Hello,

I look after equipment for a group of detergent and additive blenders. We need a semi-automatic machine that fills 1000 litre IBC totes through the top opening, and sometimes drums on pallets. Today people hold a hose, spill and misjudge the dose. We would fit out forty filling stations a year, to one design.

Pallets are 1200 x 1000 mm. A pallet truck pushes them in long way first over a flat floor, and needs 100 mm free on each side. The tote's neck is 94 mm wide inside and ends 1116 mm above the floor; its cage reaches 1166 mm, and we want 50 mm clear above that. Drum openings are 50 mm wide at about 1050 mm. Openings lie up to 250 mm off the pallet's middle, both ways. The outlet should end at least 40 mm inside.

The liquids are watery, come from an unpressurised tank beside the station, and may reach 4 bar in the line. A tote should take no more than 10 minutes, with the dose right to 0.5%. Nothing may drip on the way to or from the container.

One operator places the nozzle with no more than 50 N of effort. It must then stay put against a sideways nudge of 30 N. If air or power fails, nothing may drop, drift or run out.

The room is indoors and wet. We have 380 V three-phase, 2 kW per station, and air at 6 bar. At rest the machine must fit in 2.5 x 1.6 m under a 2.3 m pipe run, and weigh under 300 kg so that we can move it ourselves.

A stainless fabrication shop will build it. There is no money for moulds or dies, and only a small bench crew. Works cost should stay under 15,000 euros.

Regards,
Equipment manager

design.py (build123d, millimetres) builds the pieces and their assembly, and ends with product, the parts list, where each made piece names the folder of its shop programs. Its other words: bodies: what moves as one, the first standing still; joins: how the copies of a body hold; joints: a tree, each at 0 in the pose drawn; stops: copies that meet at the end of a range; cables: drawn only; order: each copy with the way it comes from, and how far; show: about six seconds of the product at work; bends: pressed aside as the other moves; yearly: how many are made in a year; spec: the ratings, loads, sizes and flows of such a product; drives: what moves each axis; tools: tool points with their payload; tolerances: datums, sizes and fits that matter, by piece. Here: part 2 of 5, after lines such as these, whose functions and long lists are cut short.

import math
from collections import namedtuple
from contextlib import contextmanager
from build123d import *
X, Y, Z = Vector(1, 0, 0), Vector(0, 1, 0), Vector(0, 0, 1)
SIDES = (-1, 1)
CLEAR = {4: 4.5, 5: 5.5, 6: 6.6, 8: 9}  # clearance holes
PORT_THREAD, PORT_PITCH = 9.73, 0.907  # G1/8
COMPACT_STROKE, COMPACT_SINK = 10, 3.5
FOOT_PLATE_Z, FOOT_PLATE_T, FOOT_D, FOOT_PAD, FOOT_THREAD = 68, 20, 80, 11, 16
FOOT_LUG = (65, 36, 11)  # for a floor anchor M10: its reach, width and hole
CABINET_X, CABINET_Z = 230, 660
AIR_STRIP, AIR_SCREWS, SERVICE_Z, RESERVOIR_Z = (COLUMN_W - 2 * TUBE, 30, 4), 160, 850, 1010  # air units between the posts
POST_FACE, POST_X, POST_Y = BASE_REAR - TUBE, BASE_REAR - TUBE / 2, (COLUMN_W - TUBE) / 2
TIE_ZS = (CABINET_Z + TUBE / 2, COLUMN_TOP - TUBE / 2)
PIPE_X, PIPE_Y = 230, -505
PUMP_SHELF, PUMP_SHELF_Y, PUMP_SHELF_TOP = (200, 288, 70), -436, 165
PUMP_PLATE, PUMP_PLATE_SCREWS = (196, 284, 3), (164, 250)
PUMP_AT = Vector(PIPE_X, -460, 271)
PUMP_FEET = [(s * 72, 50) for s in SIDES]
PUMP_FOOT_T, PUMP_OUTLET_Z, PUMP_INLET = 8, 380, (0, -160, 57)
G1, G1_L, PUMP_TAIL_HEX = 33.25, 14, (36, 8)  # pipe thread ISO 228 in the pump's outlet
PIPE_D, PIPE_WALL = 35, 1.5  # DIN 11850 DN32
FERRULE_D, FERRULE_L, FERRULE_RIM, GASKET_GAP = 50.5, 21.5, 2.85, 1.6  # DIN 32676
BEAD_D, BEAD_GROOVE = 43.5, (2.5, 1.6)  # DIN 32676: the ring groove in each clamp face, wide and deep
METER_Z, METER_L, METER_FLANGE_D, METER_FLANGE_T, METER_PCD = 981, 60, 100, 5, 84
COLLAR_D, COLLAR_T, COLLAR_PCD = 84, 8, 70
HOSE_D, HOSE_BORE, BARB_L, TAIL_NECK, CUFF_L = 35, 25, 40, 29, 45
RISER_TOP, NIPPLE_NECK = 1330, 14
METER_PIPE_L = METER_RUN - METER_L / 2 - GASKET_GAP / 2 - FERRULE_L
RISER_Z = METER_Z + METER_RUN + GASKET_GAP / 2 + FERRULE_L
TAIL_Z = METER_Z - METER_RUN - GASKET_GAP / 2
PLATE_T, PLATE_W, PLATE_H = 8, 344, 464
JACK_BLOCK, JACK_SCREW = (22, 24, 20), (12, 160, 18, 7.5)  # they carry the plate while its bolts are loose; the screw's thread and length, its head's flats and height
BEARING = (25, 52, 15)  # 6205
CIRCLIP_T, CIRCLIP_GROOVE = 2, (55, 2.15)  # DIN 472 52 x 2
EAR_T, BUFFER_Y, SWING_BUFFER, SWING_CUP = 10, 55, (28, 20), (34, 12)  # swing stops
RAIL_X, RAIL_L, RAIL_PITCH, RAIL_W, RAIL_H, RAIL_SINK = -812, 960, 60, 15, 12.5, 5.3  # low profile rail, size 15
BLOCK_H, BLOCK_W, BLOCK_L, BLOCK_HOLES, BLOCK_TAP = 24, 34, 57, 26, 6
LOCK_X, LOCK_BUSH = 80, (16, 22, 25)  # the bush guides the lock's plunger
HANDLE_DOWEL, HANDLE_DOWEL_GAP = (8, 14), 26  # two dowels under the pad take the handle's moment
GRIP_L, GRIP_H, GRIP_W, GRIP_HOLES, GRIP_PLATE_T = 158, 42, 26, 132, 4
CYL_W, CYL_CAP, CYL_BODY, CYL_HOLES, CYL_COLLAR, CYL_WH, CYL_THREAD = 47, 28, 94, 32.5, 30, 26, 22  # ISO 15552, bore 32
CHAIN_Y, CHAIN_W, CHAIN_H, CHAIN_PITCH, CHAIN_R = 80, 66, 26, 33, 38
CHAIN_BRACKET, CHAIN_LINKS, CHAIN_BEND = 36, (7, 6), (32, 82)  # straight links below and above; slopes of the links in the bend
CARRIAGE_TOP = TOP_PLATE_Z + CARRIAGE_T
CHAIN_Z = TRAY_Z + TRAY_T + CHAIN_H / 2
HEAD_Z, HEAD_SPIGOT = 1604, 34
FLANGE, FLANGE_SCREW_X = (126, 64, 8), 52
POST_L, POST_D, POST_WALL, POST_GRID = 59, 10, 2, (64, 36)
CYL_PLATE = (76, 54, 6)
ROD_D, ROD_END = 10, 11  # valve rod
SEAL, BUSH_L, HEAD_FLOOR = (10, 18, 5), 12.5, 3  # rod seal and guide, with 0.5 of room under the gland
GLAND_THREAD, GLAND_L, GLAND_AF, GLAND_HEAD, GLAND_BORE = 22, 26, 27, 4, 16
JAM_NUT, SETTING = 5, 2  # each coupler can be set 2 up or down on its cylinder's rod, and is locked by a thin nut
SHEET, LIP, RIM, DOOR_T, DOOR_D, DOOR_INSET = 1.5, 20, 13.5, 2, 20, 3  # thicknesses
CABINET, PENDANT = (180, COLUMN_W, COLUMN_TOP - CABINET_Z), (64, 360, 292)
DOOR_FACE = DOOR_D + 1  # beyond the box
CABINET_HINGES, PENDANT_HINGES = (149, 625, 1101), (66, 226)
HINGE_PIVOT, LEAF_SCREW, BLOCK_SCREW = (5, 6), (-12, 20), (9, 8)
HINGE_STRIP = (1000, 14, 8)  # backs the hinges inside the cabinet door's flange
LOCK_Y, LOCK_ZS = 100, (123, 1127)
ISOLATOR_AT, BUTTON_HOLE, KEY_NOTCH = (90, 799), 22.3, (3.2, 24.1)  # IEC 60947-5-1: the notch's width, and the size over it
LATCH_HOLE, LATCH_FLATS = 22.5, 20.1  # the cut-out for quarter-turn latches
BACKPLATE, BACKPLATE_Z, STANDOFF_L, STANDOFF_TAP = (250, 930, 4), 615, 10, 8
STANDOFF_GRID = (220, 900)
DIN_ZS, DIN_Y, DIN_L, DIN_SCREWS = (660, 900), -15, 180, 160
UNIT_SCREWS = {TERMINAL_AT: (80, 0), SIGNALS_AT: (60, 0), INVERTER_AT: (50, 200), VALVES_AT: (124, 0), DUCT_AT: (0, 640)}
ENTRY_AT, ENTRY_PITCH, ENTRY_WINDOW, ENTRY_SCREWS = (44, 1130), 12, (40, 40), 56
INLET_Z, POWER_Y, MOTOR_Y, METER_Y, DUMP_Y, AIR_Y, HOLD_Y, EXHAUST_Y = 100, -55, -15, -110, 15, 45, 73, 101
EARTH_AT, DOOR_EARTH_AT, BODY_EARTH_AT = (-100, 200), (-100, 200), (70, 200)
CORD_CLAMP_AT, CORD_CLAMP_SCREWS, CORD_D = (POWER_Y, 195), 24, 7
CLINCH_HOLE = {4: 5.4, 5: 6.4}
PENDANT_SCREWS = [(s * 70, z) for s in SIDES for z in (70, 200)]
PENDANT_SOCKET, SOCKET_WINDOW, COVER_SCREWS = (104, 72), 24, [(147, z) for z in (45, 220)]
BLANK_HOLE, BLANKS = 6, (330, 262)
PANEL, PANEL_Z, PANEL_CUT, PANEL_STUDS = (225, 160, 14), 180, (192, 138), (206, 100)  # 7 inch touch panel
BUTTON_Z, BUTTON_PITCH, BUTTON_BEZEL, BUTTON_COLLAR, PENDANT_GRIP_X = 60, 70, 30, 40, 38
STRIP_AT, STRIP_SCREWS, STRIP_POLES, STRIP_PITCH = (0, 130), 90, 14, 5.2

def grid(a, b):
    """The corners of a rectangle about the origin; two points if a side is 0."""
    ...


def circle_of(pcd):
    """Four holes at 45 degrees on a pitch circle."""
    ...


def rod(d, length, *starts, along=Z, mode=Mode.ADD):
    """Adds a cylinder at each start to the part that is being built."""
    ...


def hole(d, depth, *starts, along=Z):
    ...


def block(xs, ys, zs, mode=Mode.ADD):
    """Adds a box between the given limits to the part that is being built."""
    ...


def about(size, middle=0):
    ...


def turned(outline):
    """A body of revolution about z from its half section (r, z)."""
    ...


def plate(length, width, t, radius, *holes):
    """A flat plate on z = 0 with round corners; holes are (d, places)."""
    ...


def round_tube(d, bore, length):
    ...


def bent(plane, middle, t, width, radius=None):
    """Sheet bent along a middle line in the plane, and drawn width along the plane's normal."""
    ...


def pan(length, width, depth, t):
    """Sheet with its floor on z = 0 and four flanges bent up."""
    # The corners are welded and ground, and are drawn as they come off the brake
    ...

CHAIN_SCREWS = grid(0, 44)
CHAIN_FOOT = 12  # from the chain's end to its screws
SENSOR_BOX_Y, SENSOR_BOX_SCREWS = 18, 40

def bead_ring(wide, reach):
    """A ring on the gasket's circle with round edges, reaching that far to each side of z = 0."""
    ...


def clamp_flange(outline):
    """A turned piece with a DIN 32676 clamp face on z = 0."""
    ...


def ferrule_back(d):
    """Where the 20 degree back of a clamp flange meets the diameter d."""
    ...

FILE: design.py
def make_guide_bush():
    r, bore = SEAL[1] / 2 - 0.05, ROD_D / 2 + 0.1
    return turned([(bore, 0), (r, 0), (r, BUSH_L - 0.5), (r - 0.5, BUSH_L), (bore + 0.5, BUSH_L), (bore, BUSH_L - 0.5)])


def make_gland_nut():
    """The hexagon bears on z = 0."""
    m = GLAND_THREAD / 2
    with BuildPart() as nut:
        with BuildSketch():
            RegularPolygon(GLAND_AF / 2, 6, major_radius=False)
        extrude(amount=GLAND_HEAD)
        add(turned([(0, 0), (0, -GLAND_L), (m - 1.2, -GLAND_L), (m, 1.2 - GLAND_L), (m, -3), (m - 1.2, -3), (m - 1.2, 0)]))
        hole(GLAND_BORE, GLAND_L + GLAND_HEAD, (0, 0, -GLAND_L))
    return nut.part


def make_nozzle_flange():
    return plate(*FLANGE, 12, (HEAD_SPIGOT + 0.3, [(0, 0)]), (CLEAR[6], grid(2 * FLANGE_SCREW_X, 0)), (5, grid(*POST_GRID)))


def make_valve_post():
    return round_tube(POST_D, POST_D - 2 * POST_WALL, POST_L)


def make_cylinder_plate():
    return plate(*CYL_PLATE, 5, (CYL_COLLAR + 0.4, [(0, 0)]), (CLEAR[6], grid(CYL_HOLES, CYL_HOLES)), (CLEAR[5], grid(*POST_GRID)))


PIPE_BORE = PIPE_D - 2 * PIPE_WALL


def make_meter_pipe():
    return round_tube(PIPE_D, PIPE_BORE, METER_PIPE_L)


def make_riser():
    return round_tube(PIPE_D, PIPE_BORE, RISER_TOP - RISER_Z)


def pipe_flange(d, t, pcd, screw):
    with BuildPart() as flange:
        add(round_tube(d, PIPE_D + 0.2, t))
        hole(CLEAR[screw], t, *circle_of(pcd))
    return flange.part


def make_meter_flange():
    return pipe_flange(METER_FLANGE_D, METER_FLANGE_T, METER_PCD, 6)


def make_riser_collar():
    return pipe_flange(COLLAR_D, COLLAR_T, COLLAR_PCD, 5)


NIPPLE_BORE, BARB_GROOVES = 21, (21, 11)  # the grooves from the tip


def make_hose_nipple():
    r, barb, top = PIPE_D / 2, HOSE_BORE / 2, NIPPLE_NECK + BARB_L
    grooves = [(barb - deep, top - z - back) for z in BARB_GROOVES for deep, back in ((0, 3), (0.6, 3), (0.6, 0), (0, 0))]
    return turned([(NIPPLE_BORE / 2, 0), (r, 0), (r, NIPPLE_NECK), (barb, NIPPLE_NECK), *grooves, (barb, top - 3), (barb - 1, top), (NIPPLE_BORE / 2, top)])


# ---------------------------------------------------------------- Cabinet and pendant

LIP_EDGE = LIP - 2.5 * SHEET  # where the lip's last bend begins, and a little more


def wrapper(size, hinges):
    """Back and both sides in one sheet, with a lip and a raised rim for the door's seal; the hinges are on the -y side."""
    (d, w, h), m = size, SHEET / 2
    half = [(d + RIM, w / 2 - LIP), (d - m, w / 2 - LIP), (d - m, w / 2 - m), (m, w / 2 - m)]
    with BuildPart() as part:
        add(bent(Plane.XY.offset(SHEET), half + [(x, -y) for x, y in half[::-1]], SHEET, h - 2 * SHEET))
        for zs in ((0, LIP + 1), (h - LIP - 1, h)):
            block((d - SHEET, d + RIM), about(w - 2 * LIP_EDGE), zs, Mode.SUBTRACT)
        hole(CLINCH_HOLE[4], SHEET, *[(d + LEAF_SCREW[0], -w / 2, z + s * LEAF_SCREW[1]) for z in hinges for s in SIDES], along=Y)
    return part.part


def end_cover(size):
    """Closes the wrapper below; turned over, above."""
    (d, w, _), m = size, SHEET / 2
    lip = w - 2 * LIP_EDGE - 0.6
    with BuildPart() as part:
        add(bent(Plane.XZ.offset(-lip / 2), [(0, m), (d - m, m), (d - m, LIP), (d + RIM, LIP)], SHEET, lip))
        block((0, d - 3 * SHEET), about(w), (0, SHEET))
        for s in SIDES:  # beside the bend reliefs
            block((0, d), (s * w / 2, s * (lip / 2 + SHEET)), (0, SHEET))
    return part.part


def door(size, hinges):
    """Its face lies on z = 0; x is the height and y the width, both from its middle."""
    _, w, h = size
    with BuildPart() as part:
        add(pan(h - 2 * DOOR_INSET, w - 2 * DOOR_INSET, DOOR_D, DOOR_T))
        hole(CLEAR[4], DOOR_T, *[(z - h / 2 + s * BLOCK_SCREW[1], DOOR_INSET - w / 2, DOOR_FACE - BLOCK_SCREW[0]) for z in hinges for s in SIDES], along=Y)
    return part.part


def keyed_holes(plane, t, *places):
    """Cuts holes for 22 mm units, each with its notch toward the plane's y, in the part that is being built."""
    wide, over = KEY_NOTCH
    with BuildSketch(plane) as holes:
        with Locations(*places):
            Circle(BUTTON_HOLE / 2)
            Rectangle(wide, over - BUTTON_HOLE / 2, align=(Align.CENTER, Align.MIN))
    extrude(holes.sketch, amount=t, mode=Mode.SUBTRACT)


CABINET_SCREWS = [(s * POST_Y, z - CABINET_Z) for z in TIE_ZS for s in SIDES]
STANDOFFS = [(y, BACKPLATE_Z + z) for y, z in grid(*STANDOFF_GRID)]
ENTRY_HOLES = [(ENTRY_AT[0] + y, ENTRY_AT[1]) for y, _ in grid(ENTRY_SCREWS, 0)]


def make_cabinet_wrapper():
    side = -CABINET[1] / 2
    with BuildPart() as part:
        add(wrapper(CABINET, CABINET_HINGES))
        for d, places in ((CLEAR[8], CABINET_SCREWS), (CLEAR[4], ENTRY_HOLES), (BUTTON_HOLE, [(POWER_Y, INLET_Z)]),
                          (16.3, [(y, INLET_Z) for y in (MOTOR_Y, METER_Y, DUMP_Y, AIR_Y, HOLD_Y, EXHAUST_Y)])):
            hole(d, SHEET, *[(0, y, z) for y, z in places], along=X)
        with BuildSketch(Plane((0, *ENTRY_AT), Y, X)):
            RectangleRounded(*ENTRY_WINDOW, 4)
        extrude(amount=SHEET, mode=Mode.SUBTRACT)
        keyed_holes(Plane((0, side, 0), X, -Y), -SHEET, ISOLATOR_AT)
    return part.part


def make_cabinet_roof():
    return end_cover(CABINET)


def make_cabinet_floor():
    return end_cover(CABINET)


def make_cabinet_door():
    with BuildPart() as part:
        add(door(CABINET, CABINET_HINGES))
        for z in LOCK_ZS:
            with BuildSketch(Plane((z - CABINET[2] / 2, LOCK_Y, 0), X, Z)):
                Circle(LATCH_HOLE / 2)
                Rectangle(LATCH_FLATS, LATCH_FLATS, mode=Mode.INTERSECT)
            extrude(amount=DOOR_T, mode=Mode.SUBTRACT)
    return part.part


def make_hinge_strip():
    return plate(*HINGE_STRIP, 0, (CLEAR[4], [(z - CABINET[2] / 2 + s * BLOCK_SCREW[1], 0) for z in CABINET_HINGES for s in SIDES]))


DIN_HOLES = [(DIN_Y + y, z) for z in DIN_ZS for y, _ in grid(DIN_SCREWS, 0)]
CORD_CLAMP_HOLES = [(CORD_CLAMP_AT[0] + y, CORD_CLAMP_AT[1]) for y, _ in grid(CORD_CLAMP_SCREWS, 0)]
UNIT_HOLES = {place: [(place[0] + y, place[1] + z) for y, z in grid(*span)] for place, span in UNIT_SCREWS.items()}


def make_backplate():
    tapped = [*DIN_HOLES, *CORD_CLAMP_HOLES, *(p for holes in UNIT_HOLES.values() for p in holes), EARTH_AT]
    return plate(*BACKPLATE, 5, (CLEAR[6], grid(*STANDOFF_GRID)), (4, [(y, z - BACKPLATE_Z) for y, z in tapped]))


PENDANT_BLANKS = [(y, PENDANT[2] / 2 + z) for y, z in grid(*BLANKS)]


def make_pendant_wrapper():
    with BuildPart() as part:
        add(wrapper(PENDANT, PENDANT_HINGES))
        for d, places in ((CLINCH_HOLE[5], PENDANT_SCREWS), (CLEAR[4], COVER_SCREWS), (16.3, [PENDANT_SOCKET]), (BLANK_HOLE, PENDANT_BLANKS)):
            hole(d, SHEET, *[(0, y, z) for y, z in places], along=X)
    return part.part


def make_pendant_roof():
    return end_cover(PENDANT)


def make_pendant_floor():
    with BuildPart() as part:
        add(end_cover(PENDANT))
        hole(CLEAR[6], SHEET, *[(PENDANT_GRIP_X, y) for y, _ in grid(GRIP_HOLES, 0)])
    return part.part


def make_pendant_door():
    middle = PENDANT[2] / 2
    with BuildPart() as part:
        add(door(PENDANT, PENDANT_HINGES))
        block(about(PANEL_CUT[1], PANEL_Z - middle), about(PANEL_CUT[0]), (0, DOOR_T), Mode.SUBTRACT)
        hole(CLEAR[4], DOOR_T, *[(PANEL_Z - middle + z, y) for y, z in grid(*PANEL_STUDS)])
        keyed_holes(Plane((BUTTON_Z - middle, 0, 0), -Y, Z), DOOR_T, *[(k * BUTTON_PITCH, 0) for k in (-1, 0, 1)])
    return part.part


# ---------------------------------------------------------------- Bought: fasteners and small parts

KEY_AF = {4: 7, 5: 8, 6: 10, 8: 13}
BUTTON_HEAD = {4: (7.6, 2.2, 2.5), 5: (9.5, 2.75, 3), 6: (10.5, 3.3, 4), 8: (14, 4.4, 5)}  # across, high, key
CAP_HEAD = {4: (7, 4, 3), 5: (8.5, 5, 4), 6: (10, 6, 5), 8: (13, 8, 6)}


def hexagon(af, z0, z1, mode=Mode.ADD, plane=Plane.XY):
    """Adds a hexagon from z0 to z1 to the part that is being built."""
    with BuildSketch(plane.offset(z0)) as section:
        RegularPolygon(af / 2, 6, major_radius=False)
    extrude(section.sketch, amount=z1 - z0, mode=mode)


def make_screw(standard, d, length):
    shank = [(0, -length), (d / 2 - 0.5, -length), (d / 2, 0.5 - length), (d / 2, 0)]
    with BuildPart() as screw:
        if standard == "ISO4017":
            add(turned([*shank, (0, 0)]))
            hexagon(KEY_AF[d], 0, {6: 4, 8: 5.3}[d])
        else:
            across, high, key = (CAP_HEAD if standard == "ISO4762" else BUTTON_HEAD)[d]
            r = across / 2
            crown = [(r, 0.9 * high), (r - 0.1 * high, high)] if standard == "ISO4762" else [(r, 0.15 * high), (0.82 * r, 0.6 * high), (0.45 * r, high)]
            add(turned([*shank, (r, 0), *crown, (0, high)]))
            hexagon(key, 0.45 * high, high, Mode.SUBTRACT)
    return screw.part


def make_thin_nut(d):
    af, high = {10: (16, JAM_NUT), 14: (21, 7)}[d]
    with BuildPart() as nut:
        hexagon(af, 0, high)
        hole(d, high, (0, 0, 0))
    return nut.part


def make_dowel():
    r, length = HANDLE_DOWEL[0] / 2, HANDLE_DOWEL[1]
    return turned([(0, 0), (r - 0.8, 0), (r, 0.8), (r, length - 0.8), (r - 0.8, length), (0, length)])


def make_lock_bush():
    bore, r, length = LOCK_BUSH[0] / 2, LOCK_BUSH[1] / 2, LOCK_BUSH[2]
    return turned([(bore + 0.4, 0), (r - 0.4, 0), (r, 0.4), (r, length - 0.4), (r - 0.4, length), (bore + 0.4, length), (bore, length - 0.4), (bore, 0.4)])


def make_blanking_plug():
    """The sheet's outer face is z = 0."""
    r = BLANK_HOLE / 2
    return turned([(0, -SHEET - 3), (r - 0.5, -SHEET - 3), (r + 0.5, -SHEET), (r, -SHEET), (r, 0), (r + 1.5, 0), (r + 1, 1.2), (0, 1.5)])


def make_lock_nut(d):
    flats, high = {4: (3.2, 5), 8: (6.8, 9.2)}[d]
    with BuildPart() as nut:
        hexagon(KEY_AF[d], 0, flats)
        rod(KEY_AF[d] - 0.4, high, (0, 0, 0))
        hole(d, high, (0, 0, 0))
    return nut.part


def make_clinch_nut(d):
    across, high = {4: (7.9, 2), 5: (8.7, 2)}[d]
    return turned([(d / 2, -0.9), (CLINCH_HOLE[d] / 2, -0.9), (CLINCH_HOLE[d] / 2, 0), (across / 2, 0), (across / 2, high), (d / 2, high)])


def make_standoff():
    floor = STANDOFF_L - STANDOFF_TAP
    return turned([(0, 0), (7.5, 0), (7.5, STANDOFF_L), (3, STANDOFF_L), (3, floor), (0, floor)])


STUD_FLANGE, STUD_L = 1, 13


def make_weld_stud():
    return turned([(0, 0), (7, 0), (7, STUD_FLANGE), (2, STUD_FLANGE), (2, STUD_L), (0, STUD_L)])


LUG_SHEET, LUG_REACH = 0.8, 18


def make_earth_lug():
    with BuildPart() as lug:
        rod(9, LUG_SHEET, (0, 0, 0))
        block((0, LUG_REACH), about(4), (0, LUG_SHEET))
        block((LUG_REACH - 9, LUG_REACH), about(4), (0, 4))
        hole(4.3, LUG_SHEET, (0, 0, 0))
    return lug.part


CLIP_FLOOR = 2.5  # under the cable


def make_cable_clip(d):
    """A self-adhesive base with a loop along x for a cable of that size."""
    with BuildPart() as clip:
        add(plate(2 * d + 8, 2 * d + 8, 1.5, 2))
        rod(d + 4, 5, (-2.5, 0, CLIP_FLOOR + d / 2), along=X)
        hole(d + 0.2, 5, (-2.5, 0, CLIP_FLOOR + d / 2), along=X)
    return clip.part


def make_cord_clamp():
    """A saddle that presses a cable, which runs along y, on to the backplate."""
    with BuildPart() as saddle:
        add(plate(CORD_CLAMP_SCREWS + 10, 12, 4, 3, (CLEAR[4], grid(CORD_CLAMP_SCREWS, 0))))
        block(about(CORD_D + 6), about(12), (0, CORD_D + 3))
        block(about(CORD_D), about(12), (0, CORD_D - 0.3), Mode.SUBTRACT)
    return saddle.part


WELD_BUSH_L, WELD_BUSH_TAP = PENDANT[0] + DOOR_FACE - DOOR_T - SHEET, 12


def make_weld_bush():
    """Reaches from the pendant's door to its back."""
    return turned([(0, 0), (5, 0), (5, WELD_BUSH_L), (2, WELD_BUSH_L), (2, WELD_BUSH_L - WELD_BUSH_TAP), (0, WELD_BUSH_L - WELD_BUSH_TAP)])


def foot_lug(z0, z1):
    """Adds a lug along x, with the hole for a floor anchor, to the foot or pad that is being built."""
    reach, wide, d = FOOT_LUG
    block((0, reach), about(wide), (z0, z1))
    rod(wide, z1 - z0, (reach, 0, z0))
    hole(d, z1 - z0, (reach, 0, z0))


def make_levelling_foot():
    r = FOOT_D / 2
    with BuildPart() as foot:
        add(turned([(0, FOOT_PAD), (r, FOOT_PAD), (r, 20), (r - 3, 25), (r - 10, 28), (9, 30), (FOOT_THREAD / 2, 44), (FOOT_THREAD / 2, 110), (0, 110)]))
        hexagon(21, 29, 44)
        foot_lug(FOOT_PAD, 20)
    return foot.part


def make_foot_pad():
    with BuildPart() as pad:
        add(turned([(0, 0), (FOOT_D / 2 - 3, 0), (FOOT_D / 2 - 1, 2), (FOOT_D / 2 - 1, FOOT_PAD), (0, FOOT_PAD)]))
        foot_lug(0, FOOT_PAD)
    return pad.part


def make_jack_screw():
    """Its head stands on z = 0."""
    d, length, af, high = JACK_SCREW
    with BuildPart() as screw:
        rod(d, length, (0, 0, 0), along=-Z)
        hexagon(af, 0, high)
    return screw.part


def make_buffer(size, stud, length):
    r, h = size[0] / 2, size[1]
    return turned([(0, -length), (stud / 2, -length), (stud / 2, 0), (r, 0), (r, h - 1.5), (r - 1.5, h), (0, h)])


CUP_FLOOR = 2


def make_swing_stop():
    """A cup on a stud; its rim takes what the rubber in it can't."""
    r, h = SWING_CUP[0] / 2, SWING_CUP[1]
    return turned([(0, -PLATE_T), (4, -PLATE_T), (4, 0), (r, 0), (r, h), (r - 2, h), (r - 2, CUP_FLOOR), (0, CUP_FLOOR)])


def make_swing_buffer():
    r, h = SWING_BUFFER[0] / 2, SWING_BUFFER[1]
    return turned([(0, CUP_FLOOR), (r, CUP_FLOOR), (r - 2, h - 2), (r - 4, h), (0, h)])


def make_bearing_inner():
    return round_tube(33.6, BEARING[0], BEARING[2])


def make_bearing_outer():
    r, w = BEARING[1] / 2, BEARING[2]
    return turned([(16.9, 0.3), (22, 0.3), (22, 0), (r, 0), (r, w), (22, w), (22, w - 0.3), (16.9, w - 0.3)])


def make_circlip():
    with BuildPart() as clip:
        add(round_tube(CIRCLIP_GROOVE[0], 46, CIRCLIP_T))
        block((0, 30), about(9), (0, CIRCLIP_T), Mode.SUBTRACT)
    return clip.part


def make_o_ring(bore, cord):
    with BuildPart() as ring:
        Torus((bore + cord) / 2, cord / 2)
    return ring.part


def make_rod_seal():
    r, outer, h = SEAL[0] / 2, SEAL[1] / 2, SEAL[2]
    return turned([(r - 0.3, 0), (r + 0.9, 0), (r + 1.6, 2.5), (outer - 1.6, 2.5), (outer - 0.9, 0), (outer + 0.3, 0), (outer, 2.5), (outer, h), (r, h), (r, 2.5)])


def make_grip():
    """A bridge handle; its feet stand on z = 0."""
    a, b = GRIP_L / 2, GRIP_L / 2 - 24
    with BuildPart() as grip:
        with BuildSketch(Plane.XZ) as side:
            Polygon((-a, 0), (-b, 0), (-b, 27), (b, 27), (b, 0), (a, 0), (a, 20), (a - 21, GRIP_H), (21 - a, GRIP_H), (-a, 20), align=None)
            fillet(side.vertices().filter_by_position(Axis.Y, 1, GRIP_H), 5)
        extrude(amount=GRIP_W / 2, both=True)
        chamfer(grip.edges().filter_by(lambda e: abs(abs(e.center().Y) - GRIP_W / 2) < 0.01 and e.center().Z > 1), 2)
        hole(6, 14, *grid(GRIP_HOLES, 0))
    return grip.part


def make_grommet(d, bore, wall):
    """Lines a hole in a wall whose outer face is z = 0."""
    r = d / 2
    return turned([(bore / 2, -wall - 1.5), (r, -wall - 1.5), (r + 0.8, -wall), (r, -wall), (r, 0), (r + 2, 0), (r + 2, 1.5), (bore / 2, 1.5)])


# ---------------------------------------------------------------- Bought: guides and pneumatics


def rail_bar(length, play=0):
    w, waist, h = RAIL_W / 2 + play, RAIL_W / 2 - 1.8 + play, RAIL_H + play
    half = [(w, 0), (w, 5.5), (waist, 7), (waist, 8.5), (w, 10), (w, h - 0.7), (w - 0.7, h)]
    with BuildPart() as bar:
        with BuildSketch(Plane.YZ):
            Polygon(*half, *[(-y, z) for y, z in half[::-1]], align=None)
        extrude(amount=length / 2, both=True)
    return bar.part


def make_rail(length):
    with BuildPart() as rail:
        add(rail_bar(length))
        with Locations((0, 0, RAIL_H)), GridLocations(RAIL_PITCH, 1, math.ceil(length / RAIL_PITCH), 1):
            CounterBoreHole(CLEAR[4] / 2, 3.75, RAIL_SINK)
    return rail.part


def make_rail_block():
    with BuildPart() as part:
        block(about(40), about(BLOCK_W), (4.5, BLOCK_H))
        block(about(BLOCK_L), about(BLOCK_W - 1), (4.5, BLOCK_H - 1))  # end caps with wipers
        add(rail_bar(BLOCK_L, 0.05), mode=Mode.SUBTRACT)
        hole(4, BLOCK_TAP, *[(x, y, BLOCK_H) for x, y in grid(BLOCK_HOLES, BLOCK_HOLES)], along=-Z)
    return part.part


PORT_FROM_END = 14
SENSOR_SLOT = (8, 5.2, 4.5)  # from the middle, wide, deep
CYL_SCREWS, SLEEVE_L, SLEEVE_TAP = grid(CYL_HOLES, CYL_HOLES), 18, 16


def make_sleeve_screw():
    """Holds a cap to the barrel; its head is tapped M6 for the cylinder's mounting."""
    end = -CYL_CAP - 12
    return turned([(3, 0), (4.9, 0), (4.9, -SLEEVE_L), (2.5, -SLEEVE_L), (2.5, end), (0, end), (0, -SLEEVE_TAP), (3, -SLEEVE_TAP)])


def make_cylinder_cap(front):
    """Its outer face is z = 0, its port faces +y."""
    with BuildPart() as cap:
        with BuildSketch():
            RectangleRounded(CYL_W, CYL_W, 5)
        extrude(amount=-CYL_CAP)
        rod(CYL_COLLAR, 18 if front else 4, (0, 0, 0))
        hole(10, SLEEVE_L, *CYL_SCREWS, along=-Z)
        hole(CLEAR[5], CYL_CAP, *CYL_SCREWS, along=-Z)
        hole(PORT_THREAD, 9, (0, CYL_W / 2, -PORT_FROM_END), along=-Y)
        hole(6, 2, (-5, -CYL_W / 2, -PORT_FROM_END), (5, -CYL_W / 2, -PORT_FROM_END - 4), along=Y)  # cushion screws
        for s in SIDES:  # pockets between the ribs
            for ys in ((-10, -1.5), (1.5, 10)):
                block((s * CYL_W / 2, s * (CYL_W / 2 - 4)), ys, (-SLEEVE_L, -3), Mode.SUBTRACT)
        if front:
            hole(12.1, CYL_CAP + 18, (0, 0, -CYL_CAP))
        else:
            hole(CYL_COLLAR - 8, 4, (0, 0, 0))
    return cap.part


def make_cylinder_barrel(stroke):
    """The front cap's mounting face is z = 0."""
    slot, wide, deep = SENSOR_SLOT
    with BuildPart() as barrel:
        with BuildSketch(Plane.XY.offset(-CYL_CAP)):
            RectangleRounded(CYL_W - 1, CYL_W - 1, 6)
            Circle(16, mode=Mode.SUBTRACT)
            with PolarLocations(CYL_W / 2 - 0.5, 4), Locations((0, -slot), (0, slot)):
                Rectangle(2 * deep, wide, mode=Mode.SUBTRACT)
            with Locations(*CYL_SCREWS):
                Circle(2.5, mode=Mode.SUBTRACT)
        extrude(amount=2 * CYL_CAP - CYL_BODY - stroke)
    return barrel.part


def make_cylinder_rod(stroke):
    back, front = CYL_CAP - CYL_BODY - stroke, -CYL_CAP - stroke
    with BuildPart() as part:
        add(turned([(0, back), (15.95, back), (15.95, front), (6, front), (6, CYL_WH), (5, CYL_WH), (5, CYL_WH + CYL_THREAD), (0, CYL_WH + CYL_THREAD)]))
        for s in SIDES:
            block(about(12), (s * 5, s * 6), (CYL_WH - 6, CYL_WH), Mode.SUBTRACT)
    return part.part


COMPACT_FLOOR, COMPACT_PISTON, COMPACT_TAP = 14, 10, 13


def make_compact_cylinder(size):
    """Its rear face is z = 0, its port faces +y."""
    corners = grid(size.holes, size.holes)
    with BuildPart() as body:
        with BuildSketch():
            RectangleRounded(size.width, size.width, 4)
            with Locations((0, -size.width / 2), *grid(size.width, 0)):
                Rectangle(5, 5, mode=Mode.SUBTRACT)
        extrude(amount=size.length)
        hole(size.bore, COMPACT_PISTON + COMPACT_STROKE, (0, 0, COMPACT_FLOOR))
        hole(size.rod + 0.1, size.length, (0, 0, COMPACT_FLOOR))
        hole(size.screw + 0.2, size.length, *corners)
        hole(CAP_HEAD[size.screw][0] + 0.6, COMPACT_SINK, *[(x, y, z) for x, y in corners for z in (0, size.length - COMPACT_SINK)])
        hole(size.port, 7, (0, size.width / 2, size.port_z), along=-Y)
    return body.part


def make_compact_rod(size):
    piston, r, m, front, top = size.bore / 2 - 0.05, size.rod / 2, size.thread / 2, COMPACT_FLOOR + COMPACT_PISTON, size.length + size.reach
    return turned([(0, COMPACT_FLOOR), (piston, COMPACT_FLOOR), (piston, front), (r, front), (r, top), (m, top), (m, top - COMPACT_TAP), (0, top - COMPACT_TAP)])


# tube, thread, body, height and reach of the socket
THROTTLE, PILOT, BRAKE_FITTING, ELBOW = (6, PORT_THREAD, 14, 12, 20), (4, PORT_THREAD, 10, 23, 14), (4, PORT_THREAD, 12, 9, 16), (4, 5, 9, 8, 14)


def make_air_fitting(size, ways=(X,)):
    tube, thread, body, high, reach = size
    with BuildPart() as fitting:
        rod(thread, tube, (0, 0, 0), along=-Z)
        hexagon(body, 0, 3)
        rod(body, high + body / 2 + 1, (0, 0, 0))
        for way in ways:
            rod(body - 2, reach, (0, 0, high), along=way)
            hole(tube, 6, way * reach + Z * high, along=-way)
    return fitting.part


def make_holding_valve(*pilots):
    """A throttle with a check valve in it, which the pilot air on top opens."""
    with BuildPart() as valve:
        add(make_air_fitting(THROTTLE))
        add(make_air_fitting(PILOT, pilots))
    return valve.part


# The air units hang on strips between the posts: x runs along the strip

MODULE, MODULE_PITCH, AIR_AXIS, AIR_STUB = 44, 45, 28, (10, 16)
SERVICE_OUT, SERVICE_TAP = Vector(-MODULE_PITCH, -MODULE / 2, AIR_AXIS), Vector(-MODULE_PITCH / 2, MODULE / 2, AIR_AXIS)
SOLENOID = (26, 36)
RESERVOIR_D, RESERVOIR_L = 52, 146
RESERVOIR_IN, RESERVOIR_OUT = (Vector(x, -RESERVOIR_D / 2, AIR_AXIS) for x in (SERVICE_TAP.X, -60))


def air_stub(start, way):
    """Adds a push-in socket for a tube of 6 to the part that is being built."""
    rod(AIR_STUB[0], AIR_STUB[1] + 2, start - way * 2, along=way)
    hole(6, 6, start + way * AIR_STUB[1], along=-way)


def air_unit_ears():
    return plate(AIR_SCREWS + 12, AIR_STRIP[1], 4, 3, (CLEAR[4], grid(AIR_SCREWS, 0)))

def make_air_service_unit():
    """From +x: shut-off valve, filter regulator, a tap for the holding air, and the soft-start and dump valve."""
    top = MODULE / 2
    with BuildPart() as unit:
        add(air_unit_ears())
        add(plate(2 * MODULE_PITCH + MODULE, MODULE, MODULE + 2, 3))
        rod(34, 12, (MODULE_PITCH, top, AIR_AXIS), along=Y)  # the shut-off valve's knob, and its eye for a padlock
        block(about(8, MODULE_PITCH), (top + 12, top + 30), about(34, AIR_AXIS))
        hole(8, 8, (MODULE_PITCH - 4, top + 21, AIR_AXIS + 8), along=X)
        rod(28, 45, (0, top, AIR_AXIS), along=Y)  # the regulator's knob, gauge, bowl and drain
        rod(38, 10, (0, 0, MODULE + 2))
        rod(36, 70, (0, -top, AIR_AXIS), along=-Y)
        rod(10, 82, (0, -top, AIR_AXIS), along=-Y)
        block(about(SOLENOID[0], -MODULE_PITCH), (top, top + SOLENOID[1]), about(SOLENOID[0], AIR_AXIS))
        rod(16, 10, (-MODULE_PITCH, 0, MODULE + 2))  # silencer
        for start, way in ((Vector(MODULE_PITCH, -top, AIR_AXIS), -Y), (SERVICE_TAP, Y), (SERVICE_OUT, -Y)):
            air_stub(start, way)
    return unit.part


def make_air_reservoir():
    with BuildPart() as tank:
        rod(RESERVOIR_D, RESERVOIR_L, (-RESERVOIR_L / 2, 0, AIR_AXIS), along=X)
        fillet(tank.edges().filter_by(GeomType.CIRCLE), 6)
        add(air_unit_ears())
        for start in (RESERVOIR_IN, RESERVOIR_OUT):
            air_stub(start, -Y)
        rod(14, RESERVOIR_D / 2 + 22, (40, 0, AIR_AXIS), along=-Y)  # bleed cock
        block(about(24, 40), about(6, -RESERVOIR_D / 2 - 12), (AIR_AXIS, AIR_AXIS + 14))
    return tank.part


def make_cylinder_switch():
    """Lies along z in a barrel's slot, whose floor is y = 0."""
    with BuildPart() as switch:
        block(about(SENSOR_SLOT[1]), (0, SENSOR_SLOT[2]), about(26))
        block(about(4.5), (0, 10), (-13, -3))
    return switch.part


def make_sensor_box():
    with BuildPart() as box:
        add(plate(22, SENSOR_BOX_SCREWS + 9, 10, 4, (CLEAR[4], grid(0, SENSOR_BOX_SCREWS))))
        rod(8, 16, *[(0, y, 0) for y in (-10, 0, 10)])
    return box.part


CHAIN_WALL, CHAIN_PIN = (6, 4), 10  # side and cross bar; the pins' heads


def chain_pivots(upper):
    """(x, z) from the outer end of a run's bracket."""
    pivots = [Vector(CHAIN_BRACKET, 0)]
    for slope in (0,) * CHAIN_LINKS[upper] + CHAIN_BEND * upper:
        pivots.append(pivots[-1] + X.rotate(Axis.Z, -slope) * CHAIN_PITCH)
    return [(p.X, p.Y) for p in pivots]


def make_chain_run(upper):
    """An end bracket with its links: the lower run lies in the tray, the upper one stands on the carriage."""
    (side, bar), pivots, h = CHAIN_WALL, chain_pivots(upper), CHAIN_H / 2
    links = [Pos((a + b) / 2, (c + d) / 2) * Rot(0, 0, math.degrees(math.atan2(d - c, b - a))) for (a, c), (b, d) in zip(pivots, pivots[1:])]
    foot = CHAIN_Z + 2 * CHAIN_R - CARRIAGE_TOP if upper else h
    with BuildPart() as run:
        with BuildSketch(Plane.XZ):
            Polygon((0, -h), (CHAIN_BRACKET - 1, -h), (CHAIN_BRACKET - 1, h), (2 * CHAIN_FOOT - 4, h), (0, 0), align=None)
            with Locations(*links):
                Rectangle(CHAIN_PITCH - 2, CHAIN_H)
            with Locations(*pivots):
                Circle(h - 0.5)
        extrude(amount=CHAIN_W / 2, both=True)
        block((0, 400), about(CHAIN_W - 2 * side), about(200), Mode.SUBTRACT)
        with BuildSketch(Plane.XZ):  # cross bars
            with Locations(*links), Locations(*grid(0, CHAIN_H - bar)):
                Rectangle(CHAIN_PITCH - 12, bar)
        extrude(amount=CHAIN_W / 2 - side, both=True)
        block((0, 2 * CHAIN_FOOT), about(CHAIN_W), (-foot, bar - h))
        hole(CLEAR[4], CHAIN_H, *[(CHAIN_FOOT, y, 0) for _, y in CHAIN_SCREWS], along=-Z)
        for s in SIDES:
            hole(CHAIN_PIN, side - 2, *[(x, s * CHAIN_W / 2, z) for x, z in pivots], along=Y * -s)
    return run.part


def make_chain_pin():
    r = CHAIN_PIN / 2
    return turned([(0, 2 - CHAIN_WALL[0]), (r, 2 - CHAIN_WALL[0]), (r, 0.2), (r - 1, 0.6), (0, 0.6)])


# ---------------------------------------------------------------- Bought: liquid


def make_ferrule(d):
    """Its face is z = 0, its weld end points to -z."""
    return clamp_flange([(d / 2 - PIPE_WALL, 0), (d / 2 - PIPE_WALL, -FERRULE_L), (d / 2, -FERRULE_L), (d / 2, -ferrule_back(d)), (FERRULE_D / 2, -FERRULE_RIM), (FERRULE_D / 2, 0)])


def make_hose_tail(d):
    barb, bore, end = HOSE_BORE / 2, NIPPLE_BORE / 2, -TAIL_NECK - BARB_L
    return clamp_flange([(d / 2 - PIPE_WALL, 0), (bore, 5 - TAIL_NECK), (bore, end), (barb - 1, end), (barb, end + 3), (barb, -TAIL_NECK), (d / 2, -TAIL_NECK),
                         (d / 2, -ferrule_back(d)), (FERRULE_D / 2, -FERRULE_RIM), (FERRULE_D / 2, 0)])


def make_clamp_gasket(d):
    """Drawn 2 thick, as sold; the clamp squeezes it by a fifth, and its beads centre the two flanges."""
    r, bore = FERRULE_D / 2, d / 2 - PIPE_WALL
    with BuildPart() as gasket:
        add(turned([(bore, -1), (r, -1), (r, 1), (bore, 1)]))
        add(bead_ring(BEAD_GROOVE[0] - 0.1, GASKET_GAP / 2 + BEAD_GROOVE[1] - 0.2))
    return gasket.part


CLAMP_EAR, CLAMP_GAP, CLAMP_SCREW = 7, 2, 33


def make_clamp_half():
    """The half at +y of a ring with a vee groove; one ear is tapped, the other takes the screw's head."""
    r, mouth, gap = FERRULE_D / 2 + 0.5, 21.5, CLAMP_GAP / 2
    rim, back = (GASKET_GAP / 2 + ferrule_back(2 * a) for a in (r, mouth))
    with BuildPart() as half:
        add(turned([(mouth, back), (r, rim), (r, -rim), (mouth, -back), (mouth, -back - 1.5), (r + 2.5, -rim - 1), (r + 2.5, rim + 1), (mouth, back + 1.5)]))
        block(about(80), (-40, gap), about(20), Mode.SUBTRACT)
        for s, d in zip(SIDES, (5, CLEAR[5])):
            block((s * (r + 0.5), s * (CLAMP_SCREW + 5)), (gap, gap + CLAMP_EAR), about(9))
            hole(d, CLAMP_EAR, (s * CLAMP_SCREW, gap, 0), along=Y)
    return half.part


def make_hose_end():
    return turned([(HOSE_BORE / 2 - 0.6, 0), (HOSE_D / 2, 0), (HOSE_D / 2 + 1, 2), (HOSE_D / 2 + 1, CUFF_L - 15), (HOSE_D / 2, CUFF_L), (HOSE_BORE / 2 - 0.6, CUFF_L)])


def make_pump_hose_tail():
    """Its hexagon bears on z = 0."""
    af, high = PUMP_TAIL_HEX
    with BuildPart() as tail:
        hexagon(af, 0, high)
        rod(G1, G1_L, (0, 0, 0), along=-Z)
        rod(HOSE_BORE, high + BARB_L, (0, 0, 0))
        hole(NIPPLE_BORE, G1_L + high + BARB_L, (0, 0, -G1_L))
    return tail.part


def make_pump_hose():
    r, length = HOSE_D / 2 + 0.5, TAIL_Z - TAIL_NECK - PUMP_OUTLET_Z
    return turned([(HOSE_BORE / 2 - 0.6, 0), (r + 0.5, 0), (r, 30), (r, length - 30), (r + 2, length - 5), (r + 1, length), (HOSE_BORE / 2 - 0.6, length)])


METER_RING = (40, 2.5)  # O-ring
METER_HEAD = ((-25, 25), (73, 115), (-26, 101))


def make_flow_meter():
    h, r, bore, groove, body = METER_L / 2, METER_FLANGE_D / 2, PIPE_BORE / 2, METER_RING[0] / 2, 33
    half = [(bore, h), (groove, h), (groove, h - 2), (groove + 3.4, h - 2), (groove + 3.4, h), (r, h), (r, h - 6), (body, h - 6)]
    (x0, x1), (y0, y1), (z0, z1) = METER_HEAD
    with BuildPart() as meter:
        with BuildSketch(Plane.XZ) as section:
            Polygon(*[(x, -z) for x, z in half], *half[::-1], align=None)
            fillet(section.vertices().filter_by_position(Axis.X, body - 1, body + 1), 4)
        revolve(axis=Axis.Z)
        rod(30, 50, (0, 30, 0), along=Y)
        lid = Plane(((x0 + x1) / 2, y1, (z0 + z1) / 2), X, Y)
        for start, deep, inset in ((0, 8, 0), (8, 1, 1), (9, y1 - y0 - 9, 0)):  # the transmitter's lid, its seam and its case
            with BuildSketch(lid.offset(-start)):
                RectangleRounded(x1 - x0 - 2 * inset, z1 - z0 - 2 * inset, 6 - inset)
            extrude(amount=-deep)
        rod(7, 2, *[lid.from_local_coords(p) for p in grid(x1 - x0 - 14, z1 - z0 - 14)], along=Y)
        rod(14, 12, (0, (y0 + y1) / 2, z0), along=-Z)  # M12 plug
        hole(6, 6, *[(x, y, z) for x, y in circle_of(METER_PCD) for z in (-h, h - 6)])
    return meter.part


PUMP_FLANGE, PUMP_CASING, MOTOR_R = 101, 84, 68
PUMP_BOLTS = [(94 * math.cos(math.radians(22.5 + 45 * k)), 0, 94 * math.sin(math.radians(22.5 + 45 * k))) for k in range(8)]
PUMP_PORT = Vector(0, PIPE_Y - PUMP_AT.Y, PUMP_OUTLET_Z - PUMP_TAIL_HEX[1] - PUMP_AT.Z)
TERMINAL_BOX, LID_SEAM = ((-86, 42), (65, 165), (71, 105)), 92
LANTERN_L, MOTOR_END, COWL_END = 52, 168, 228
PUMP_FLOOR = PUMP_SHELF_TOP + PUMP_PLATE[2] - PUMP_AT.Z


def make_pump_casing():
    """About the shaft, which lies along y; the flange's back is y = 0."""
    with BuildPart() as casing:
        for wall, mode in ((0, Mode.ADD), (2, Mode.SUBTRACT)):
            with BuildSketch() as half:
                Polygon((0, 0), (0, wall - 114), (PUMP_CASING - wall, wall - 102), (PUMP_CASING - wall, 0), align=None)
                fillet(half.vertices().group_by(Axis.X)[-1].sort_by(Axis.Y)[0], 16 - wall)
            revolve(axis=Axis.Y, mode=mode)
            if not wall:
                rod(2 * PUMP_FLANGE, 4, (0, 0, 0), along=-Y)
                rod(2 * PUMP_CASING + 6, 14, (0, 0, 0), along=-Y)
                rod(56, 30, (0, -116, PUMP_INLET[2] - 5), along=Y)
                hexagon(38, 110, 130, plane=Plane((0, 0, PUMP_INLET[2]), X, -Y))  # the inlet's hose tail
                rod(28, 60, PUMP_INLET, along=Y)
                rod(34, 12, (0, -106, -64), along=Y)
                rod(39, 40, PUMP_PORT, along=-Z)
                hexagon(19, 95, 114, plane=Plane((0, 0, -64), X, -Y))  # drain plug
                rod(9, 9, *PUMP_BOLTS, along=-Y)
        hole(23, 80, PUMP_INLET, along=Y)
        hole(G1, G1_L + 2, PUMP_PORT, along=-Z)
        hole(26, 40, PUMP_PORT, along=-Z)
    return casing.part


def make_pump_lantern():
    """Joins casing and motor, and carries both on two ribbed feet."""
    with BuildPart() as lantern:
        with BuildSketch():
            Polygon((0, 0), (PUMP_FLANGE, 0), (PUMP_FLANGE, 9), (88, 9), (84, 32), (62, LANTERN_L), (0, LANTERN_L), align=None)
        revolve(axis=Axis.Y)
        for s in SIDES:
            block((s * 48, s * 87), (0, 62), (PUMP_FLOOR, PUMP_FLOOR + PUMP_FOOT_T))
            block((s * 48, s * 87), (0, 9), (PUMP_FLOOR, -30))
            with BuildSketch(Plane.YZ.offset(s * 48)):
                Polygon((0, PUMP_FLOOR), (62, PUMP_FLOOR), (62, PUMP_FLOOR + PUMP_FOOT_T), (40, -45), (0, -45), align=None)
            extrude(amount=s * 6)
            block((s * 60, s * PUMP_FLANGE), (13, 30), about(36), Mode.SUBTRACT)  # windows on to the shaft seal
        block(about(36), (13, 30), (60, PUMP_FLANGE), Mode.SUBTRACT)
        hole(CLEAR[8], PUMP_FOOT_T, *[(x, y, PUMP_FLOOR) for x, y in PUMP_FEET])
        hole(17.1, LANTERN_L, (0, 0, 0), along=Y)
    return lantern.part


def make_pump_motor():
    (x0, x1), (y0, y1), (z0, z1) = TERMINAL_BOX
    middle = ((x0 + x1) / 2, (y0 + y1) / 2)
    with BuildPart() as motor:
        with BuildSketch():
            Polygon((0, LANTERN_L), (58, LANTERN_L), (58, MOTOR_END - 10), (66, MOTOR_END - 10), (66, MOTOR_END), (0, MOTOR_END), align=None)
        revolve(axis=Axis.Y)
        with BuildSketch(Plane.XZ.offset(-LANTERN_L - 2)):  # cooling fins
            with PolarLocations(MOTOR_R - 7, 30, 6):
                Rectangle(14, 3.5)
        extrude(amount=LANTERN_L + 14 - MOTOR_END)
        for start, end, inset in ((z0, LID_SEAM, 0), (LID_SEAM, LID_SEAM + 1.5, 1.5), (LID_SEAM + 1.5, z1, 0)):  # terminal box, seam and lid
            with BuildSketch(Plane.XY.offset(start)):
                with Locations(middle):
                    RectangleRounded(x1 - x0 - 2 * inset, y1 - y0 - 2 * inset, 12 - inset)
            extrude(amount=end - start)
        chamfer(motor.edges().group_by(Axis.Z)[-1], 3)
        rod(7, 2, *[(middle[0] + x, middle[1] + y, z1) for x, y in grid(x1 - x0 - 20, y1 - y0 - 20)])
        block(about(56), (y0 + 10, y1 - 10), (50, z0 + 1))
        rod(36, y1 - y0 - 24, (x0 + 20, y0 + 12, z0), along=Y)  # the box's belly
        for y, d, length in ((y1 - 52, 16, 8), (y1 - 24, 18, 20)):  # spare entries
            rod(d, length, (x1, y, z0 + 11), along=X)
        rod(20, 16, (-60, y1, z0 + 11), along=Y)  # cable gland
        block(about(14), about(14, MOTOR_END - 24), (PUMP_FLOOR, -50))  # prop under the motor's end
        block(about(40), about(22, MOTOR_END - 24), (PUMP_FLOOR, PUMP_FLOOR + 5))
        hole(17.1, MOTOR_END, (0, 0, 0), along=Y)
        hole(62.1, 90, (0, LANTERN_L + 8, 0), along=Y)
    return motor.part


def make_pump_cowl():
    start, band, knee = MOTOR_END - 8, MOTOR_END + 14, COWL_END - 18
    with BuildPart() as cowl:
        with BuildSketch():
            Polygon((66, start), (MOTOR_R + 2, start), (MOTOR_R + 2, band), (MOTOR_R, band + 3), (MOTOR_R, knee), (56, COWL_END), (0, COWL_END), (0, COWL_END - 2), (55, COWL_END - 2),
                    (66, knee - 1), align=None)
        revolve(axis=Axis.Y)
        with BuildSketch(Plane.XZ.offset(-COWL_END).rotated((0, 45, 0))):
            with Locations(*[(11 * i, 11 * k) for i in range(-4, 5) for k in range(-4, 5) if 0 < math.hypot(i, k) < 4.3]):
                Rectangle(8, 8)
        extrude(amount=2, mode=Mode.SUBTRACT)
    return cowl.part


def make_pump_rotor():
    # Impeller, shaft, cage rotor and fan
    cage, fan = (LANTERN_L + 8.5, LANTERN_L + 97.5), COWL_END - 30
    with BuildPart() as rotor:
        with BuildSketch():
            Polygon((0, -30), (11, -30), (16, -14), (65, -14), (65, -11), (8.5, -11), (8.5, cage[0]), (31, cage[0]), (31, cage[1]), (8.5, cage[1]), (8.5, fan), (52, fan), (52, fan + 3),
                    (0, fan + 3), align=None)
        revolve(axis=Axis.Y)
        for y, reach, wide, turn in ((-24, 42, 10, 35), (fan - 20, 32, 20, 0)):
            with BuildSketch(Plane.XZ.offset(-y)):
                with PolarLocations(reach, 6):
                    Rectangle(38, 2.5, rotation=turn)
            extrude(amount=-wide)
    return rotor.part


# ---------------------------------------------------------------- Bought: cabinet and pendant fittings

SEAL_T = 8


def make_door_seal(size):
    """In the door's frame."""
    _, w, h = size
    with BuildPart() as seal:
        with BuildSketch(Plane.XY.offset(DOOR_T)):
            RectangleRounded(h - 2 * LIP + 12, w - 2 * LIP + 12, 8)
            RectangleRounded(h - 2 * LIP - 12, w - 2 * LIP - 12, 2, mode=Mode.SUBTRACT)
        extrude(amount=SEAL_T)
    return seal.part


HINGE_H, HINGE_R = 30, 4


def make_hinge_leaf():
    """About the pivot; it lies on the box's side."""
    x, side = LEAF_SCREW[0] - HINGE_PIVOT[0], HINGE_PIVOT[1]
    with BuildPart() as leaf:
        block((x - 5, -HINGE_R - 1.5), (HINGE_R, side), about(2 * LEAF_SCREW[1] + 10))
        for s in SIDES:
            zs = (s * (HINGE_H / 2 + 0.1), s * (HINGE_H / 2 + 3))
            block((-HINGE_R - 5, 0), (-2, side), zs)
            rod(2 * HINGE_R, 2.9, (0, 0, min(zs)))
        rod(3.9, HINGE_H + 1, (0, 0, -HINGE_H / 2 - 0.5))
        hole(CLEAR[4], side, *[(x, 0, s * LEAF_SCREW[1]) for s in SIDES], along=Y)
    return leaf.part


def make_hinge_block():
    side = HINGE_PIVOT[1] + DOOR_INSET
    with BuildPart() as part:
        with BuildSketch():
            Circle(HINGE_R)
            Polygon((0, -HINGE_R), (16, -HINGE_R), (19, -1), (19, side), (-HINGE_R, side), (-HINGE_R, 0), align=None)
            Circle(2, mode=Mode.SUBTRACT)
        extrude(amount=HINGE_H / 2, both=True)
        block((HINGE_R + 2, 19), (-HINGE_R, 0), about(HINGE_H / 3), Mode.SUBTRACT)  # the waist between its two screw bosses
        hole(4, 6, *[(BLOCK_SCREW[0] - HINGE_PIVOT[0], side, s * BLOCK_SCREW[1]) for s in SIDES], along=-Y)
    return part.part


LOCK_DEPTH = DOOR_FACE + SHEET


def make_latch_body():
    """Its collar lies on the door at z = 0; four flats on its thread key it in the cut-out."""
    with BuildPart() as body:
        add(turned([(5.05, 1 - LOCK_DEPTH), (11, 1 - LOCK_DEPTH), (11, 0), (14, 0), (14, 2), (12, 4), (7.05, 4), (7.05, -5), (5.05, -5)]))
        with BuildSketch():
            Circle(LATCH_HOLE)
            Rectangle(LATCH_FLATS - 0.1, LATCH_FLATS - 0.1, mode=Mode.SUBTRACT)
        extrude(amount=-LOCK_DEPTH, mode=Mode.SUBTRACT)
    return body.part


TONGUE_T, TONGUE_REACH = 4, 39


def make_latch_spindle():
    with BuildPart() as spindle:
        add(turned([(0, -LOCK_DEPTH), (7, -LOCK_DEPTH), (7, 0.9 - LOCK_DEPTH), (5, 0.9 - LOCK_DEPTH), (5, -5), (7, -5), (7, -2), (0, -2)]))
        block(about(7), about(7), (-2, 3))  # square for the key
        block(about(8), about(8), (-LOCK_DEPTH, 0.2 - LOCK_DEPTH - TONGUE_T))  # and for the tongue
        hole(6, 14, (0, 0, -LOCK_DEPTH - TONGUE_T))
    return spindle.part


def make_latch_tongue():
    """Its edges are ramps that draw the door on to its seal."""
    with BuildPart() as tongue:
        for z, width in ((0, 14), (-3, 24)):
            with BuildSketch(Plane.XY.offset(z - LOCK_DEPTH)):
                SlotCenterPoint(((TONGUE_REACH - 12) / 2, 0), (0, 0), width)
        loft()
        extrude(tongue.faces().sort_by(Axis.Z)[0], amount=TONGUE_T - 3)
        block(about(8.1), about(8.1), (-LOCK_DEPTH, -LOCK_DEPTH - TONGUE_T), Mode.SUBTRACT)
    return tongue.part


def make_panel_nut(d):
    with BuildPart() as nut:
        hexagon(d + 5, 0, 5)
        hole(d, 5, (0, 0, 0))
    return nut.part


def make_cable_gland(bore):
    with BuildPart() as gland:
        rod(16, 8, (0, 0, 0), along=-Z)
        hexagon(19, 0, 3.5)
        rod(15.2, 25, (0, 0, 0))
        hexagon(19, 6, 19)
        hole(bore, 33, (0, 0, -8))
    return gland.part


def make_power_inlet():
    return turned([(0, -16), (11, -16), (11, 0), (15, 0), (15, 4), (13, 4), (13, 22), (10, 22), (10, 8), (0, 8)])


def make_air_inlet():
    with BuildPart() as inlet:
        rod(16, 14, (0, 0, 0), along=-Z)
        hexagon(19, 0, 14)
        hole(6, 28, (0, 0, -14))
    return inlet.part


def make_exhaust_silencer():
    with BuildPart() as silencer:
        add(make_air_inlet())
        rod(15, 18, (0, 0, 14))
    return silencer.part


SOCKET_FLANGE, SOCKET_TAIL, PLUG_THREAD, PLUG_TURN, PLUG_ARM = (20, 4), 15, (12, 8.5), 26, 29


def make_pendant_socket():
    r, face, m = SOCKET_FLANGE[0] / 2, SOCKET_FLANGE[1], PLUG_THREAD[0] / 2
    return turned([(0, -SOCKET_TAIL), (8, -SOCKET_TAIL), (8, 0), (r, 0), (r, face), (m, face), (m, face - 9), (0, face - 9)])


def make_pendant_plug():
    """Its ring bears on z = 0; the cable leaves along x."""
    with BuildPart() as plug:
        rod(*PLUG_THREAD, (0, 0, 0), along=-Z)
        rod(20, 6, (0, 0, 0))
        rod(17, PLUG_TURN + 9, (0, 0, 0))
        rod(15, PLUG_ARM, (0, 0, PLUG_TURN), along=X)
    return plug.part


ENTRY_GRID = [(k * ENTRY_PITCH, row * ENTRY_PITCH) for row in (-1, 0, 1) for k in (-1, 0, 1)]


def make_cable_entry():
    return plate(ENTRY_SCREWS + 14, ENTRY_WINDOW[1] + 12, 10, 5, (7.2, ENTRY_GRID), (4, grid(ENTRY_SCREWS, 0)))


ISOLATOR_PLATE = 14


def barrel_key(t):
    """Adds the key of a 22 mm barrel, which lies in the notch of a sheet of that thickness, to the part that is being built."""
    block(about(KEY_NOTCH[0] - 0.2), (10.6, KEY_NOTCH[1] - BUTTON_HOLE / 2 - 0.2), (0.2 - t, 0))


def make_isolator_plate():
    with BuildPart() as part:
        add(plate(66, 66, ISOLATOR_PLATE, 3))
        rod(22, 12, (0, 0, 0), along=-Z)
        barrel_key(SHEET)
        hole(8.1, ISOLATOR_PLATE + 12, (0, 0, -12))
    return part.part


def make_isolator_knob():
    """A grip in a dished skirt, whose three notches take padlocks."""
    skirt, dish = ISOLATOR_PLATE + 12, ISOLATOR_PLATE + 5
    with BuildPart() as knob:
        add(turned([(0, -14), (6, -14), (6, -12), (4, -12), (4, ISOLATOR_PLATE), (30, ISOLATOR_PLATE), (29, skirt), (23, skirt), (21, dish), (0, dish)]))
        with Locations((0, 0, skirt)), PolarLocations(27, 3, 90, 270):
            Box(12, 8, 12, mode=Mode.SUBTRACT)
        with BuildSketch(Plane.XY.offset(dish)):
            Polygon((-20, -6), (14, -6), (33, -3), (33, 3), (14, 6), (-20, 6), align=None)
        extrude(amount=19)
        hole(5, 3, (8, 0, dish + 16))  # its fixing screw
    return knob.part


def make_contact_block(size):
    """Screws on to a 22 mm barrel from behind the panel, which is z = 0."""
    with BuildPart() as part:
        add(plate(*size, 3))
        hole(22, 15, (0, 0, 0))
    return part.part


def make_button_body(collar):
    with BuildPart() as body:
        add(turned([(0, -12), (11, -12), (11, 0), (collar / 2, 0), (collar / 2, 1.5), (14.5, 1.5), (14.5, 7), (10.5, 7), (10.5, -4), (0, -4)]))
        barrel_key(DOOR_T)
    return body.part


def make_button_collar():
    return turned([(BUTTON_BEZEL / 2, 0), (BUTTON_COLLAR / 2, 0), (BUTTON_COLLAR / 2 - 1, 2), (BUTTON_BEZEL / 2, 3)])


def make_button_cap():
    return turned([(0, 0), (10.4, 0), (10.4, 7), (0, 8)])


def make_mushroom():
    return turned([(0, 0), (10.4, 0), (10.4, 11), (18, 11), (18, 17), (15, 20), (0, 21)])


SCREEN = (155, 88)


def make_touch_panel():
    with BuildPart() as panel:
        add(plate(*PANEL, 5))
        block(about(SCREEN[0]), about(SCREEN[1]), (PANEL[2] - 2, PANEL[2]), Mode.SUBTRACT)
        block(about(PANEL_CUT[0] - 1), about(PANEL_CUT[1] - 1), (-34, 0))
        rod(4, 10, *grid(*PANEL_STUDS), along=-Z)
    return panel.part


def make_screen():
    with BuildPart() as screen:
        block(about(SCREEN[0]), about(SCREEN[1]), (PANEL[2] - 2, PANEL[2] - 0.5))
    return screen.part


def make_terminal_strip():
    with BuildPart() as strip:
        add(plate(STRIP_SCREWS + 10, 22, 4, 2, (CLEAR[4], grid(STRIP_SCREWS, 0))))
        with GridLocations(STRIP_PITCH, 1, STRIP_POLES, 1):
            Box(STRIP_PITCH - 0.2, 22, 22, align=(Align.CENTER, Align.CENTER, Align.MIN))
    return strip.part


# On the backplate x runs across the cabinet, y up and z out of the plate.

DIN_H = 7.5  # top-hat rail EN 60715, 35 x 7.5


def make_din_rail():
    with BuildPart() as rail:
        block(about(DIN_L), about(27), (0, DIN_H))
        block(about(DIN_L), about(35), (DIN_H - 1, DIN_H))
        block(about(DIN_L), about(25), (1, DIN_H), Mode.SUBTRACT)
        hole(CLEAR[4], 1, *grid(DIN_SCREWS, 0))
    return rail.part
